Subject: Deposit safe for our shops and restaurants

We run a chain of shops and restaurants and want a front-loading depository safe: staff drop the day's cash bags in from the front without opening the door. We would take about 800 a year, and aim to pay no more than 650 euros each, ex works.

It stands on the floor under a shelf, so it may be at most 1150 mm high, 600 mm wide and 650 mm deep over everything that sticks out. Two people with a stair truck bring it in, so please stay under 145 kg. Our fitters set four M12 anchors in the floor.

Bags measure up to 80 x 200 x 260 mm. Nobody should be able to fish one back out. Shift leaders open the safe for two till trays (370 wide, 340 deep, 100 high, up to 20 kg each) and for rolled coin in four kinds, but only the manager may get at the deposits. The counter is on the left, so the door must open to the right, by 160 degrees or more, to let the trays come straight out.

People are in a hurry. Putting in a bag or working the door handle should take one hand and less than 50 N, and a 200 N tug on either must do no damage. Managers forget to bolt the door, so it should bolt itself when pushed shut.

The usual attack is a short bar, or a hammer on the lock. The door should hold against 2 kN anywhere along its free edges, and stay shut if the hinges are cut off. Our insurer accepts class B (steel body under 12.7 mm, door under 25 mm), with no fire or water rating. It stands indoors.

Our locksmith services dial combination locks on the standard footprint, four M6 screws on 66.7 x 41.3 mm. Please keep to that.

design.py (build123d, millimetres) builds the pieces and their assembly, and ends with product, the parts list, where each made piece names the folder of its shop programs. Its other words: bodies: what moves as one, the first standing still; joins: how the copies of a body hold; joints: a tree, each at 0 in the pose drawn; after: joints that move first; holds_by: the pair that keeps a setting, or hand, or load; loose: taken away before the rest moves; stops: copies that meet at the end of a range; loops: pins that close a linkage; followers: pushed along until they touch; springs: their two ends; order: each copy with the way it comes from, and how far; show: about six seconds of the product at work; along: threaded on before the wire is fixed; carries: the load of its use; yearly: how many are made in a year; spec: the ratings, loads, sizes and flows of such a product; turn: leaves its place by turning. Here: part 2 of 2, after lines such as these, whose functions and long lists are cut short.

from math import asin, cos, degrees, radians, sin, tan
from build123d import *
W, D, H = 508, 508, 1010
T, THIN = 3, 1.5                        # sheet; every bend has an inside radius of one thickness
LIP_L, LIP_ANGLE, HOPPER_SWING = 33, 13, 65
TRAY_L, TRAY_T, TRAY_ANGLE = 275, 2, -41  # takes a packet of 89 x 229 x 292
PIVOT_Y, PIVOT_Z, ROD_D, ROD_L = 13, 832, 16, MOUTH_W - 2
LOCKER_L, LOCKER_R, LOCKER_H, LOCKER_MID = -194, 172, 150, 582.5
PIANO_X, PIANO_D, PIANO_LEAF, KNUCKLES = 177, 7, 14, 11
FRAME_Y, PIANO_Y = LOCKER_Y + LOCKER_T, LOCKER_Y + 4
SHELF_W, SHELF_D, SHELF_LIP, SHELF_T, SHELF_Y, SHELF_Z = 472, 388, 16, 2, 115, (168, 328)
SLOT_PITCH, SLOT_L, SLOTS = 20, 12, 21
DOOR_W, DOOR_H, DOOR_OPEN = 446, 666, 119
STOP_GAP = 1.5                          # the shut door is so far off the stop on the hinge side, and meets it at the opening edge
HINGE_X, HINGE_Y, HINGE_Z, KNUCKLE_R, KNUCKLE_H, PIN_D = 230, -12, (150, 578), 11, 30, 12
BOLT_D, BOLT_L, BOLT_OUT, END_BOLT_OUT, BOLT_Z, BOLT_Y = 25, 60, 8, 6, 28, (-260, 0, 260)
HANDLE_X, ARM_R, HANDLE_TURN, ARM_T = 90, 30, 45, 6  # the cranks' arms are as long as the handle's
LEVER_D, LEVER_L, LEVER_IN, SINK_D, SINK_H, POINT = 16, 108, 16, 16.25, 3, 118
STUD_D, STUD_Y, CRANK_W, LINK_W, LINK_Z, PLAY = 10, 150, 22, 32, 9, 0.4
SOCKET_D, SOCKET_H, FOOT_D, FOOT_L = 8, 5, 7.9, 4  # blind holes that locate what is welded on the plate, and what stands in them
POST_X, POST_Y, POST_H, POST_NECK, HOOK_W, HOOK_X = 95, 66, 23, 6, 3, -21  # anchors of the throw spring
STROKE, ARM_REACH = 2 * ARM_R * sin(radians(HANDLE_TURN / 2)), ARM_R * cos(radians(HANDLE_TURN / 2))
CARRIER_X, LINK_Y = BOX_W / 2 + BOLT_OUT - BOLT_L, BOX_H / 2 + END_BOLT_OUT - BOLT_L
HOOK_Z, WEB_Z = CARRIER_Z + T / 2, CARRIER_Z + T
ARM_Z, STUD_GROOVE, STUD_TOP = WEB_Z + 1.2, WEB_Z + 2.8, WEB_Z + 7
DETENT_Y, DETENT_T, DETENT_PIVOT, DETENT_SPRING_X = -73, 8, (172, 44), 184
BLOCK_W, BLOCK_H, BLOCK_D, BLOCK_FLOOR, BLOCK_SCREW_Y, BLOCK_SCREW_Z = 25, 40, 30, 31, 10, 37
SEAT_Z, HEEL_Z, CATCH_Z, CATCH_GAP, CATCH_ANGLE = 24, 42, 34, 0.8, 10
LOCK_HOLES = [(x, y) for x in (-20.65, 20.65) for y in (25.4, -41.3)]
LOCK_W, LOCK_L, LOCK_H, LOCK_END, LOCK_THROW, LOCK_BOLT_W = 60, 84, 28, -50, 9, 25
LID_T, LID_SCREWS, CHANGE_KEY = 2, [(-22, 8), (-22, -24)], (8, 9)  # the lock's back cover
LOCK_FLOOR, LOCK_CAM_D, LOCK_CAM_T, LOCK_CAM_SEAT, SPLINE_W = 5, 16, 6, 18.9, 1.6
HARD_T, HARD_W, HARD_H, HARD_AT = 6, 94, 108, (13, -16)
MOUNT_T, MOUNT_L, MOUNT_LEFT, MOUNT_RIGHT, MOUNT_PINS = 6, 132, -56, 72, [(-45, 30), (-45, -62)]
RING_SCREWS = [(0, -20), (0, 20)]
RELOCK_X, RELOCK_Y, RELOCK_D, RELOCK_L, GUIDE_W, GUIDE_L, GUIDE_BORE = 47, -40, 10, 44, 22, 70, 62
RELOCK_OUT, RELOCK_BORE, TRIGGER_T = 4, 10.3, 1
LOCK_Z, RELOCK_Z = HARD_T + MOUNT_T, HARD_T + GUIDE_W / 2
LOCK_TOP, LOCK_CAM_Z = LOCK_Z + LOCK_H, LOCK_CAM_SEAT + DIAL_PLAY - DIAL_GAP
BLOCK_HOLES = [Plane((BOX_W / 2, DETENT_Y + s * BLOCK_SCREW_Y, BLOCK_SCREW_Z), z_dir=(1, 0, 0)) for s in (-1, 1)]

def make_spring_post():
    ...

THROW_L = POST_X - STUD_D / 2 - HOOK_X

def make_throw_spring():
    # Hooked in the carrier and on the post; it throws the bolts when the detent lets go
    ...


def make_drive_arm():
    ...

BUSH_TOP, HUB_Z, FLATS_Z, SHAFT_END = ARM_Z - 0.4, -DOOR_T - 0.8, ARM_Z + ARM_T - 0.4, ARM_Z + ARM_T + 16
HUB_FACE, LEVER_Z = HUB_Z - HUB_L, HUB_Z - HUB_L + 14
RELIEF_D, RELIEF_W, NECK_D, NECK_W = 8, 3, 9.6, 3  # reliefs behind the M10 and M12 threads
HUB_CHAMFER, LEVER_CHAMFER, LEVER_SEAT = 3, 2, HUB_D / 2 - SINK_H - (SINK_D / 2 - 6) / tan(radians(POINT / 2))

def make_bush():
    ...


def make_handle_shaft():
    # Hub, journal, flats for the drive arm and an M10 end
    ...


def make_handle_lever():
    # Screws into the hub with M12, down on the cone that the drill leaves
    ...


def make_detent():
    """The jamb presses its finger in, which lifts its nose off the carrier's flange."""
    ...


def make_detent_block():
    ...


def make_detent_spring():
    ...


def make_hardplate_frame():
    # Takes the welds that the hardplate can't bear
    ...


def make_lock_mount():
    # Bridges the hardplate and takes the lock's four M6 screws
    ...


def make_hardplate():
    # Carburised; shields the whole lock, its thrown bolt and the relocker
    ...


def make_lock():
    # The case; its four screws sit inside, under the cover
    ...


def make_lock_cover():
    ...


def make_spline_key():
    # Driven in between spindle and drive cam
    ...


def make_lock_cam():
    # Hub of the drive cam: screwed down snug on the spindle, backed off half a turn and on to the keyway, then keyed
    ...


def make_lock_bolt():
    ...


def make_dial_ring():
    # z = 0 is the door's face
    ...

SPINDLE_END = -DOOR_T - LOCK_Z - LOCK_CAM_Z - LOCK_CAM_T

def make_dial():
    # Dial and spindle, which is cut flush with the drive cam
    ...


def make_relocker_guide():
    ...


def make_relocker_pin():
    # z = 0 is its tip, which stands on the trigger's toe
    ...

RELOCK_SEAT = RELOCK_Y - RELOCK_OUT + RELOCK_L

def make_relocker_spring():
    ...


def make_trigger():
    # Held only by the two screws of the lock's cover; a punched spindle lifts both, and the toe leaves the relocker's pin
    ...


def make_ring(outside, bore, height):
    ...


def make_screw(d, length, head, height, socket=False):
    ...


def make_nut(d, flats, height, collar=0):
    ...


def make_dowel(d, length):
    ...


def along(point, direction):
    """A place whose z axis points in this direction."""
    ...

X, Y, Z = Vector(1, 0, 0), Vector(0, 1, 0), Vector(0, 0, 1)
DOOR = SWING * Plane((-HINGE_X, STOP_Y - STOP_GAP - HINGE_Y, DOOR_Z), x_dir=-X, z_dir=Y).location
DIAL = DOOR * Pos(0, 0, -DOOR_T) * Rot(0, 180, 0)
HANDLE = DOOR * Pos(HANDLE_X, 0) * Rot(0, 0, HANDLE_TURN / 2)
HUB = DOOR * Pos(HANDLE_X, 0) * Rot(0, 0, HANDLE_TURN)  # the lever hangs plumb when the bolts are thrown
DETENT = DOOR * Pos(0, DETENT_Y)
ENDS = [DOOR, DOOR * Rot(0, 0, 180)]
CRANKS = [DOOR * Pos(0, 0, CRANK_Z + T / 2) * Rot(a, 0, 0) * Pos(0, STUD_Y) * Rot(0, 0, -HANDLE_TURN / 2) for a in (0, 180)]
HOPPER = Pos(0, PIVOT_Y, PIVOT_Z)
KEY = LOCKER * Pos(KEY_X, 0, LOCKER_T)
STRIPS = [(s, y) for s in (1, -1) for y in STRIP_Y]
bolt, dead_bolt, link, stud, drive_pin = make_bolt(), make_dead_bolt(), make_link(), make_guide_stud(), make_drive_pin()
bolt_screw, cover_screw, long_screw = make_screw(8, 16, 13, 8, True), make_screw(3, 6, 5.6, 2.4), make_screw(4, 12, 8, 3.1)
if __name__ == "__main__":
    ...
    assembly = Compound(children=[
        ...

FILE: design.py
        *[place * along((0, -ARM_R, s * T / 2), Z * s) * drive_pin for place, s in zip(CRANKS, (1, -1))],  # Drive pin
        DOOR * Pos(POST_X, POST_Y) * make_spring_post(),  # Spring post-1
        DOOR * along((HOOK_X, POST_Y, HOOK_Z), X) * make_throw_spring(),  # Throw spring-1
        *[end * Pos(0, STUD_Y) * stud for end in ENDS],  # Guide stud

        *[end * Pos(0, STUD_Y, WEB_Z + 0.2) * make_ring(20, 10.5, 2) for end in ENDS],  # Stud washer
        *[end * Pos(0, STUD_Y, STUD_GROOVE) * make_ring(16, 8, 1) for end in ENDS],  # Stud clip
        DOOR * Pos(HANDLE_X, 0) * make_bush(),  # Bush-1
        HUB * make_handle_shaft(),  # Handle shaft-1
        HUB * along((0, -LEVER_SEAT, LEVER_Z), -Y) * make_handle_lever(),  # Handle lever-1
        HANDLE * Pos(0, 0, ARM_Z) * make_drive_arm(),  # Drive arm-1
        HANDLE * Pos(0, 0, ARM_Z + ARM_T) * make_ring(20, 10.5, 2),  # Arm washer-1
        HANDLE * Pos(0, 0, ARM_Z + ARM_T + 2) * make_nut(10, 16, 8.4, 3),  # Arm nut-1
        DETENT * make_detent(),  # Detent-1
        DETENT * make_detent_block(),  # Detent block-1
        DETENT * along((DETENT_PIVOT[0], -BLOCK_H / 2, DETENT_PIVOT[1]), Y) * make_dowel(4, BLOCK_H),  # Detent pin-1
        DETENT * Pos(DETENT_SPRING_X, 0, SEAT_Z) * make_detent_spring(),  # Detent spring-1
        *[DOOR * hole.location * long_screw for hole in BLOCK_HOLES],  # Detent screw
        DOOR * make_hardplate(),  # Hardplate-1
        DOOR * make_hardplate_frame(),  # Hardplate frame-1
        DOOR * Pos(0, 0, HARD_T) * make_lock_mount(),  # Lock mount-1
        *[DOOR * Pos(x, y, -FOOT_L) * make_dowel(SOCKET_D, FOOT_L + LOCK_Z) for x, y in MOUNT_PINS],  # Mount pin
        DOOR * Pos(0, 0, LOCK_Z) * make_lock(),  # Lock-1
        DOOR * Pos(0, 0, LOCK_Z) * make_lock_bolt(),  # Lock bolt-1
        *[DOOR * Pos(x, y, LOCK_Z + LOCK_FLOOR) * make_screw(6, 10, 12, 4.6) for x, y in LOCK_HOLES],  # Lock screw
        DOOR * Pos(0, 0, LOCK_Z + LOCK_CAM_Z) * make_lock_cam(),  # Lock cam-1
        DOOR * Pos(0, 0, LOCK_Z + LOCK_CAM_Z) * make_spline_key(),  # Spline key-1
        DOOR * Pos(0, 0, LOCK_TOP - LID_T) * make_lock_cover(),  # Lock cover-1
        DOOR * make_trigger(),  # Trigger-1
        *[DOOR * Pos(x, y, LOCK_TOP + TRIGGER_T) * long_screw for x, y in LID_SCREWS],  # Trigger screw
        DIAL * make_dial_ring(),  # Dial ring-1
        *[DIAL * Pos(x, y, 5) * long_screw for x, y in RING_SCREWS],  # Ring screw
        DIAL * make_dial(),  # Dial-1
        DOOR * Pos(RELOCK_X, RELOCK_Y, RELOCK_Z) * Rot(-90, 0, 0) * make_relocker_guide(),  # Relocker guide-1
        DOOR * along((RELOCK_X, RELOCK_Y - RELOCK_OUT, RELOCK_Z), Y) * make_relocker_pin(),  # Relocker pin-1
        DOOR * along((RELOCK_X, RELOCK_SEAT, RELOCK_Z), Y) * make_relocker_spring(),  # Relocker spring-1
    ])


def at(place, x=0, y=0, z=0):
    return tuple((place * Pos(x, y, z)).position)


def way(place, **step):
    return Vector(at(place, **step)) - Vector(at(place))


def copies(name, *numbers):
    return [f"{name}-{n}" for n in numbers]


def ones(*names):
    return [f"{name}-1" for name in names]


def made(material, finish, *names, **more):
    return {name: {"folder": name.lower().replace(" ", "_"), "material": material, "finish": finish, **more} for name in names}


def unit(bought, finish, *names, **more):
    return {name: {"bought": bought, "finish": finish, **more} for name in names}


def put(names, side, travel, **more):
    return {"put": [names] if isinstance(names, str) else names, "from": side, "travel": travel, **more}


def hook(*numbers, **more):
    """Shelf clips come in through the door, go into their slots and drop."""
    side = STRIPS[(numbers[0] - 1) % 4][0]
    return {"put": copies("Shelf clip", *numbers), "path": [(0, 0, 3.8), (-60 * side, 0, 0), (0, -D, 0)], **more}


def through_locker(name, number):
    """The hopper's bushes and screws come in through the locker and up beside the chute."""
    side = X if number == 1 else -X
    return {"put": [f"{name}-{number}"], "path": [side * 30, Y * 180, Z * (LOCKER_MID - PIVOT_Z), side * -100, Y * -260]}


def welds(*pairs):
    return [[a, b, "weld"] for a, others in pairs for b in others]  # MIG; outside seams are ground flush, pins are plug-welded


def thread(male, d, pitch, start, end):
    return {"male": male, "d": d, "pitch": pitch, "from": start, "to": end}


EDGE, BACK = way(DOOR, x=1), way(DOOR, z=1)
STEEL, STRONG, FREE_CUTTING, PAINT = "mild steel S235", "structural steel S355", "free-cutting steel 11SMnPb30", "#313236 paint"
SHUT = -DOOR_OPEN - degrees(STOP_GAP / (HINGE_X + DOOR_W / 2))
WIDE, LOCKER_SWING, DETENT_LIFT, DETENT_SWING = 182.8 - DOOR_OPEN, 107.1, 15, 19

product = {
    "name": "Front-loading depository safe",
    "yearly": 800,
    "pieces": {
        # The folded S355 is S355MC strip; cut edges that a hand meets are dressed before painting
        **made(STRONG, PAINT, "Wrapper", "Back", "Floor", "Top", "Jamb", "Cross jamb", "Tray", "Hinge lug", "Hinge pin", "Hinge strap"),
        **made(STEEL, PAINT, "Cheek", "Sill", "Hopper", "Pivot rod", "Pull", "Header", "Upper baffle", "Lower baffle", "Locker floor",
               "Locker frame", "Locker door", "Shelf", "Shelf strip", "Door plate", "Bolt frame", "Cover", "Coin rack", "Rack floor",
               "Change key ring", "Bolt guide", "Guide stud", "Spring post", "Hardplate frame", "Lock mount", "Relocker guide"),
        **made(STEEL, "zinc steel", "Shelf clip", "Carrier", "Crank", "Link", "Drive pin", "Detent"),

        **made(STRONG, "zinc steel", "Drive arm"),
        **made(STEEL, "blackened steel", "Detent block"),
        **made(FREE_CUTTING, "chrome", "Bolt", "Dead bolt"),
        **made(FREE_CUTTING, "chrome", "Handle shaft", threads=[thread(True, 10, 1.5, (0, 0, FLATS_Z + RELIEF_W), (0, 0, SHAFT_END)),
                                                                thread(False, 12, 1.75, (0, -LEVER_SEAT, LEVER_Z), (0, 7, LEVER_Z))]),
        **made(FREE_CUTTING, "chrome", "Handle lever", threads=[thread(True, 12, 1.75, (0, 0, -NECK_W), (0, 0, -LEVER_IN))]),
        **made(FREE_CUTTING, "zinc steel", "Relocker pin"),
        **made("phosphor bronze", "bronze", "Bush", "Hinge bush", "Pivot bush"),
        **made("case-hardening steel 16MnCr5", "blackened steel", "Hardplate"),

        **made("stainless steel 304", "stainless steel", "Trigger", "Detent spring", "Relocker spring", "Throw spring"),
        **made("ABS", "#d8202c plastic", "Drop notice"),
        **made("ABS", "#f5c400 plastic", "Caution notice"),
        **unit("piano hinge 150 x 28 x 1.5, weld-on", PAINT, "Piano hinge", "Piano hinge leaf", material=STEEL),
        **unit("cam lock 19 x 16 with key", "chrome", "Cam lock", material="zinc", threads=[thread(True, 19, 1, (0, 0, -1), (0, 0, -16))]),
        **unit("cam lock 19 x 16 with key", "chrome", "Cam lock key", material="brass C360", threads=[thread(False, 4, 0.7, (0, 0, -18.1), (0, 0, -9))]),
        **unit("cam lock nut M19x1", "zinc steel", "Cam lock nut", material=STEEL, threads=[thread(False, 19, 1, (0, 0, 0), (0, 0, 3))]),
        **unit("offset cam 30 for a cam lock", "zinc steel", "Cam", material=STEEL),
        **unit("Group 2 three-wheel combination lock, key-changeable", "zinc", "Lock", material="zinc", grams=400,
               threads=[thread(False, 4, 0.7, (x, y, LOCK_H - LID_T), (x, y, LOCK_H - LID_T - 12)) for x, y in LID_SCREWS]),
        **unit("Group 2 three-wheel combination lock, key-changeable", "brass", "Lock bolt", material="brass C360"),
        **unit("back cover of the Group 2 lock", "zinc", "Lock cover", material="zinc"),
        **unit("drive cam of the Group 2 lock", "brass", "Lock cam", material="brass C360", threads=[thread(False, 8, 0.635, (0, 0, 0), (0, 0, LOCK_CAM_T))]),
        **unit("spline key of the Group 2 lock", "brass", "Spline key", material="brass C360"),
        **unit("safe lock dial 76 with 5/16-40 spindle", "black paint", "Dial", material="zinc", grams=220, threads=[thread(True, 8, 0.635, (0, 0, 0), (0, 0, SPINDLE_END))]),
        **unit("safe lock dial ring 94", "chrome", "Dial ring", material="zinc", grams=130),
        **{name: {"bought": size} for name, size in {
            "Hinge clip": "DIN6799 9", "Stud clip": "DIN6799 8", "Stud washer": "ISO7089 M10",
            "Cam washer": "ISO7089 M4", "Arm washer": "ISO7089 M10", "Mount pin": "ISO2338 8x16", "Arm nut": "ISO7040 M10", "Detent pin": "ISO2338 4x40",
            "Cam screw": "ISO7045 M4x8", "Cover screw": "ISO7045 M3x6", "Cover washer": "ISO7089 M3",
            "Detent screw": "ISO7045 M4x12", "Ring screw": "ISO7045 M4x12", "Trigger screw": "ISO7045 M4x12",
            "Lock screw": "ISO7045 M6x10", "Bolt screw": "ISO4762 M8x16", "Pivot screw": "ISO4762 M8x16"}.items()},
    },
    "bodies": {
        "body": ["Wrapper-1"],
        **{f"shelf {n}": [f"Shelf-{n}"] for n in (1, 2)},
        "hopper": [*ones("Hopper", "Tray", "Pivot rod", "Pull"), *copies("Pivot bush", 1, 2), *copies("Pivot screw", 1, 2)],
        "locker": ones("Locker door", "Piano hinge leaf", "Cam lock", "Cam lock nut"),
        "key": ones("Cam lock key", "Cam", "Cam washer", "Cam screw"),
        "door": [*ones("Door plate", "Bolt frame", "Cover", "Change key ring", "Coin rack", "Bush", "Detent block", "Detent pin", "Detent spring",
                       "Hardplate", "Hardplate frame", "Lock mount", "Lock", "Lock cover", "Trigger", "Dial ring", "Relocker guide", "Relocker pin",
                       "Relocker spring", "Spring post", "Throw spring"),
                 *[c for name in ("Hinge strap", "Hinge bush", "Guide stud", "Stud washer", "Stud clip", "Detent screw", "Ring screw", "Mount pin",
                                  "Trigger screw") for c in copies(name, 1, 2)],
                 *copies("Bolt guide", 1, 2, 3, 4, 5),
                 *copies("Cover screw", *range(1, 8)), *copies("Cover washer", *range(1, 8)), *copies("Rack floor", 1, 2, 3, 4),
                 *copies("Lock screw", 1, 2, 3, 4), *copies("Dead bolt", 1, 2, 3), *copies("Bolt screw", 6, 7, 8)],
        "handle": [*ones("Handle shaft", "Handle lever", "Drive arm", "Arm washer", "Arm nut"), "Drive pin-3"],
        "carrier": ["Carrier-1", *copies("Bolt", 1, 2, 3), *copies("Bolt screw", 1, 2, 3)],
        "top crank": ["Crank-1", *copies("Drive pin", 1, 4)],
        "bottom crank": ["Crank-2", *copies("Drive pin", 2, 5)],
        "top bolt": ["Link-1", "Bolt-4", "Bolt screw-4"],
        "bottom bolt": ["Link-2", "Bolt-5", "Bolt screw-5"],
        "detent": ["Detent-1"],
        "dial": ones("Dial", "Lock cam", "Spline key"),
        "lock bolt": ["Lock bolt-1"],
    },
    "joins": [
        # The handle's lever and the screws of bolts, hopper pivots, detent block and lock also take threadlocker
        *welds(("Wrapper-1", [*ones("Floor", "Top", "Back", "Sill", "Locker floor", "Locker frame"), *copies("Shelf strip", 1, 3),
                              *[c for name in ("Jamb", "Cross jamb", "Cheek", "Hinge lug") for c in copies(name, 1, 2)]]),
               ("Top-1", [*ones("Header", "Upper baffle", "Back"), *copies("Cheek", 1, 2)]),
               ("Back-1", [*ones("Floor", "Lower baffle", "Locker floor"), *copies("Shelf strip", 2, 4)]),
               *[(jamb, copies("Cross jamb", 1, 2)) for jamb in copies("Jamb", 1, 2)],
               ("Locker frame-1", ones("Locker floor", "Piano hinge")),
               ("Locker door-1", ["Piano hinge leaf-1"]),
               ("Upper baffle-1", copies("Cheek", 1, 2)),
               ("Hopper-1", ones("Pull", "Tray", "Pivot rod")),
               ("Tray-1", ["Pivot rod-1"]),
               ("Door plate-1", [*ones("Bolt frame", "Hardplate frame", "Spring post"), *copies("Hinge strap", 1, 2), *copies("Guide stud", 1, 2),
                                 *copies("Bolt guide", 1, 2, 3, 4, 5)]),
               ("Lock mount-1", [*ones("Hardplate frame", "Relocker guide"), *copies("Mount pin", 1, 2)]),
               ("Cover-1", ones("Coin rack", "Change key ring")),
               ("Coin rack-1", copies("Rack floor", 1, 2, 3, 4)),
               ("Drive arm-1", ["Drive pin-3"]),
               *[(f"Crank-{n}", copies("Drive pin", n, n + 3)) for n in (1, 2)],
               *[(f"Hinge lug-{n}", [f"Hinge pin-{n}"]) for n in (1, 2)]),
        ["Drop notice-1", "Wrapper-1", "glue"], ["Caution notice-1", "Wrapper-1", "glue"],
        ["Bush-1", "Door plate-1", "press"], ["Detent pin-1", "Detent block-1", "press"], ["Spline key-1", "Lock cam-1", "press"],
        *[[f"Hinge bush-{n}", f"Hinge strap-{n}", "press"] for n in (1, 2)],
        *[[f"Shelf clip-{i + 1}", f"Shelf strip-{i % 4 + 1}", "rests"] for i in range(8)],  # they hook into the slots
    ],
    "joints": [
        {"name": "hopper", "type": "hinge", "on": "body", "moves": "hopper", "at": at(HOPPER), "axis": X, "range": [0, HOPPER_SWING], "holds_by": "hand"},
        *[{"name": f"shelf {n + 1}", "type": "slide", "on": "body", "moves": f"shelf {n + 1}", "at": (0, SHELF_Y + SHELF_D / 2, z), "axis": Z,
           "range": [0, 2 * SLOT_PITCH], "loose": True} for n, z in enumerate(SHELF_Z)],
        {"name": "door", "type": "hinge", "on": "body", "moves": "door", "at": (HINGE_X, HINGE_Y, HINGE_Z[0]), "axis": Z, "range": [SHUT, WIDE]},
        {"name": "locker", "type": "hinge", "on": "body", "moves": "locker", "at": (PIANO_X, PIANO_Y, LOCKER_MID), "axis": Z, "range": [0, LOCKER_SWING],
         "after": {"key": 90, "door": WIDE}},
        {"name": "key", "type": "hinge", "on": "locker", "moves": "key", "at": at(KEY), "axis": Y, "range": [0, 90]},
        {"name": "handle", "type": "hinge", "on": "door", "moves": "handle", "at": at(HANDLE), "axis": -BACK, "range": [0, HANDLE_TURN],
         "after": {"door": SHUT, "detent": DETENT_LIFT}, "holds_by": ["Detent-1", "Carrier-1"]},
        {"name": "carrier", "type": "slide", "on": "door", "moves": "carrier", "at": at(DOOR, CARRIER_X, 0, BOLT_Z), "axis": EDGE, "range": [0, STROKE]},
        *[{"name": f"{end} crank", "type": "hinge", "on": "door", "moves": f"{end} crank", "at": at(place), "axis": way(place, z=1), "range": [0, HANDLE_TURN]}
          for end, place in zip(("top", "bottom"), CRANKS)],
        {"name": "top bolt", "type": "slide", "on": "door", "moves": "top bolt", "at": at(DOOR, 0, LINK_Y, BOLT_Z), "axis": Z, "range": [0, STROKE]},
        {"name": "bottom bolt", "type": "slide", "on": "door", "moves": "bottom bolt", "at": at(DOOR, 0, -LINK_Y, BOLT_Z), "axis": -Z, "range": [0, STROKE]},
        {"name": "detent", "type": "hinge", "on": "door", "moves": "detent", "at": at(DETENT, DETENT_PIVOT[0], 0, DETENT_PIVOT[1]), "axis": Z, "range": [0, DETENT_SWING]},
        {"name": "dial", "type": "hinge", "on": "door", "moves": "dial", "at": at(DIAL), "axis": BACK},
        {"name": "lock bolt", "type": "slide", "on": "door", "moves": "lock bolt", "at": at(DOOR, 0, LOCK_END, LOCK_Z + 7), "axis": -Z, "range": [0, LOCK_THROW],
         "after": {"door": SHUT, "detent": DETENT_LIFT, "handle": HANDLE_TURN}},
    ],
    "stops": [
        {"joint": "hopper", "at": 0, "between": ["Hopper-1", "Header-1"]},
        {"joint": "hopper", "at": HOPPER_SWING, "between": ["Tray-1", "Upper baffle-1"]},
        {"joint": "door", "at": SHUT, "between": ["Door plate-1", "Jamb-2"]},
        {"joint": "door", "at": WIDE, "between": ["Hinge strap-1", "Wrapper-1"]},
        {"joint": "locker", "at": 0, "between": ["Locker door-1", "Locker frame-1"]},
        {"joint": "locker", "at": LOCKER_SWING, "between": ["Locker door-1", "Hinge lug-2"]},
        {"joint": "detent", "at": DETENT_SWING, "between": ["Detent-1", "Bolt frame-1"]},
        {"joint": "detent", "at": 0, "between": ["Detent-1", "Carrier-1"]},
        *[{"joint": "handle", "at": end, "between": ["Drive pin-3", "Carrier-1"]} for end in (0, HANDLE_TURN)],
        *[{"joint": "carrier", "at": end, "between": ["Carrier-1", "Guide stud-1"]} for end in (0, STROKE)],
    ],
    "loops": [
        {"between": ["carrier", "handle"], "type": "slot", "at": at(HANDLE, 0, ARM_R, WEB_Z), "axis": BACK, "along": Z},
        *[{"between": [slider, f"{end} crank"], "type": "slot", "at": at(place, *pin), "axis": BACK, "along": run}
          for end, place in zip(("top", "bottom"), CRANKS) for slider, pin, run in (("carrier", (0, -ARM_R), Z), (f"{end} bolt", (ARM_R, 0), EDGE))],
    ],
    "followers": [{"joint": "detent", "between": ["Detent-1", "Jamb-2"], "toward": -1}],
    "springs": [{"copy": "Detent spring-1", "from": ["door", at(DETENT, DETENT_SPRING_X, 0, SEAT_Z)], "to": ["detent", at(DETENT, DETENT_SPRING_X, 0, HEEL_Z)]},
                {"copy": "Throw spring-1", "from": ["door", at(DOOR, HOOK_X + THROW_L, POST_Y, HOOK_Z)], "to": ["carrier", at(DOOR, HOOK_X, POST_Y, HOOK_Z)]},
                # The relocker's pin stays armed; once the lock's cover is punched off, it slides into the carrier's notch
                {"copy": "Relocker spring-1", "from": ["door", at(DOOR, RELOCK_X, RELOCK_SEAT, RELOCK_Z)], "to": ["door", at(DOOR, RELOCK_X, RELOCK_Y + GUIDE_BORE, RELOCK_Z)]}],
    "order": [
        {"put": ["Wrapper-1"]},
        put("Floor-1", Y, D), put(copies("Cross jamb", 1, 2), Y, D), put(copies("Jamb", 1, 2), Y, D), put("Sill-1", Y, D),
        put(copies("Shelf strip", 1, 3), Y, D), put("Locker floor-1", Y, D), put("Locker frame-1", Y, D),
        {"group": "chute", "steps": [{"put": ["Upper baffle-1"]}, put("Cheek-1", X, 20), put("Cheek-2", -X, 20)]},
        put("@chute", Z, 310),
        {"group": "top", "steps": [{"put": ["Top-1"]}, put("Header-1", -Z, 30)]},
        put("@top", Z, 150),
        {"group": "back", "steps": [{"put": ["Back-1"]}, put(["Lower baffle-1", *copies("Shelf strip", 2, 4)], -Y, 70)]},
        put("@back", Y, 150),
        put(copies("Hinge lug", 1, 2), -Y, 30), put(copies("Hinge pin", 1, 2), Z, 35),
        # The hopper is painted by itself, and goes into the finished body half open
        {"group": "hopper", "steps": [{"put": ["Tray-1"]}, put("Hopper-1", -Y, 60), put("Pivot rod-1", -Z, 30), put("Pull-1", -Y, 30)]},
        {"put": ["@hopper"], "turn": {"at": at(HOPPER), "axis": X, "angle": -TRAY_ANGLE}, "path": [(0, 0, 12), (0, -320, 0)]},
        *[through_locker(name, n) for name in ("Pivot bush", "Pivot screw") for n in (1, 2)],
        # The locker is welded in and painted bare, and takes its cam lock afterwards, standing open
        {"group": "locker", "steps": [{"put": ["Locker door-1"]}, put(ones("Piano hinge", "Piano hinge leaf"), X, 30), put(ones("Cam lock", "Cam lock key"), -Y, 30),
                                      *[put(part, Y, 20) for part in ones("Cam lock nut", "Cam", "Cam washer", "Cam screw")]]},
        {"put": ["@locker"], "turn": {"at": (LOCKER_L, FRAME_Y, 0), "axis": -Z, "angle": 1}, "path": [(14, 0, 0), (0, -140, 0)]},
        put("Drop notice-1", -Y, 10), put("Caution notice-1", -Y, 10),
        hook(1, 2), hook(3, 4),
        {"put": ["Shelf-1"], "turn": {"at": (-SHELF_W / 2, 0, SHELF_Z[0]), "axis": -Y, "angle": 35}, "path": [(0, 0, 12), (38, 0, 0), (0, -540, 0)]},
        hook(5, 6),
        put("Shelf-2", -Y, 540, turn={"at": (0, 0, SHELF_Z[1]), "axis": -Y, "angle": 35}),
        hook(7, 8, aside={"Shelf-2": (0, 0, 11)}),
        *[{"group": f"crank {n}", "steps": [{"put": [f"Crank-{n}"]}, put(f"Drive pin-{n}", -BACK, 10), put(f"Drive pin-{n + 3}", BACK, 10)]} for n in (1, 2)],
        {"group": "arm", "steps": [{"put": ["Drive arm-1"]}, put("Drive pin-3", -BACK, 10)]},
        {"group": "detent", "steps": [{"put": ["Detent block-1"]}, put("Detent spring-1", BACK, 30), put("Detent-1", BACK, 30), put("Detent pin-1", Z, 45)]},
        {"group": "cover", "steps": [{"put": ["Coin rack-1"]}, put(copies("Rack floor", 1, 2, 3, 4), BACK, 80), put("Cover-1", BACK, 30), put("Change key ring-1", BACK, 20)]},
        {"group": "mount", "steps": [{"put": ["Hardplate frame-1"]}, put("Lock mount-1", BACK, 20), put(copies("Mount pin", 1, 2), BACK, 20), put("Relocker guide-1", BACK, 20)]},
        {"group": "door", "steps": [
            {"put": ["Door plate-1"]}, put([*ones("Hardplate", "Spring post"), *copies("Guide stud", 1, 2), *copies("Bolt guide", 1, 2, 3, 4, 5)], BACK, 30),
            put("@mount", BACK, 30), put("Bolt frame-1", BACK, 60), put(copies("Hinge strap", 1, 2), -BACK, 30),
            put(copies("Hinge bush", 1, 2), -Z, 35), put("Bush-1", BACK, 35), put(copies("Dead bolt", 1, 2, 3), -EDGE, 20), put(copies("Bolt screw", 6, 7, 8), EDGE, 20),
            put("Relocker spring-1", -Z, 70), put("Relocker pin-1", -Z, 45),
            put(copies("Link", 1, 2), BACK, 60), put("@crank 1", BACK, 60), put("@crank 2", BACK, 60), put("Carrier-1", BACK, 60),
            put(copies("Stud washer", 1, 2), BACK, 20), put(copies("Stud clip", 1, 2), EDGE, 20),
            put(copies("Bolt", 1, 2, 3), EDGE, BOLT_L), put("Bolt-4", Z, BOLT_L), put("Bolt-5", -Z, BOLT_L),
            put(copies("Bolt screw", 1, 2, 3), -EDGE, 20), put("Bolt screw-4", -Z, 20), put("Bolt screw-5", Z, 20),
            put("Handle shaft-1", -BACK, 60), put("Handle lever-1", way(HUB, y=-1), 25),
            put("@arm", BACK, 40), put("Arm washer-1", BACK, 20), put("Arm nut-1", BACK, 20),
            put("@detent", BACK, 60), put(copies("Detent screw", 1, 2), EDGE, 20), put("Throw spring-1", BACK, 50),
            put(ones("Lock", "Lock bolt"), BACK, 50), put(copies("Lock screw", 1, 2, 3, 4), BACK, 40),
            put("Dial ring-1", -BACK, 20), put(copies("Ring screw", 1, 2), -BACK, 20), put("Dial-1", -BACK, 70), put("Lock cam-1", BACK, 20),
            put("Spline key-1", BACK, 20), put("Lock cover-1", BACK, 20), put("Trigger-1", BACK, 40), put(copies("Trigger screw", 1, 2), BACK, 20),
            put("@cover", BACK, 60), put(copies("Cover washer", *range(1, 8)), BACK, 10), put(copies("Cover screw", *range(1, 8)), BACK, 20)]},
        put("@door", Z, 45), put(copies("Hinge clip", 1, 2), X, 20),
    ],
    "show": [
        {"move": {"hopper": HOPPER_SWING, "key": 90}, "seconds": 0.8},
        {"move": {"hopper": 0, "locker": 70}, "seconds": 0.9},
        {"move": {"locker": 0}, "seconds": 0.7},
        {"move": {"key": 0}, "seconds": 0.2},
        {"move": {"door": SHUT}, "seconds": 1.2},
        {"move": {"handle": HANDLE_TURN}, "seconds": 0.5},
        {"move": {"dial": 360, "lock bolt": LOCK_THROW}, "seconds": 0.6},
        {"move": {"dial": 0, "lock bolt": 0}, "seconds": 0.5},
        {"move": {"handle": 0}, "seconds": 0.4},
        {"move": {"door": 0}, "seconds": 1.2},
    ],
    "carries": [{"on": [shelf], "newtons": 250} for shelf in copies("Shelf", 1, 2)],
    "spec": {"size": [None, None, H], "grams": 128000,
             "work": [{"drive": "handle", "by": "hand", "out": "carrier", "travel": STROKE, "newtons": 50}],
             "loads": [{"joint": joint, "newtons": 200} for joint in ("handle", "hopper")]},
}
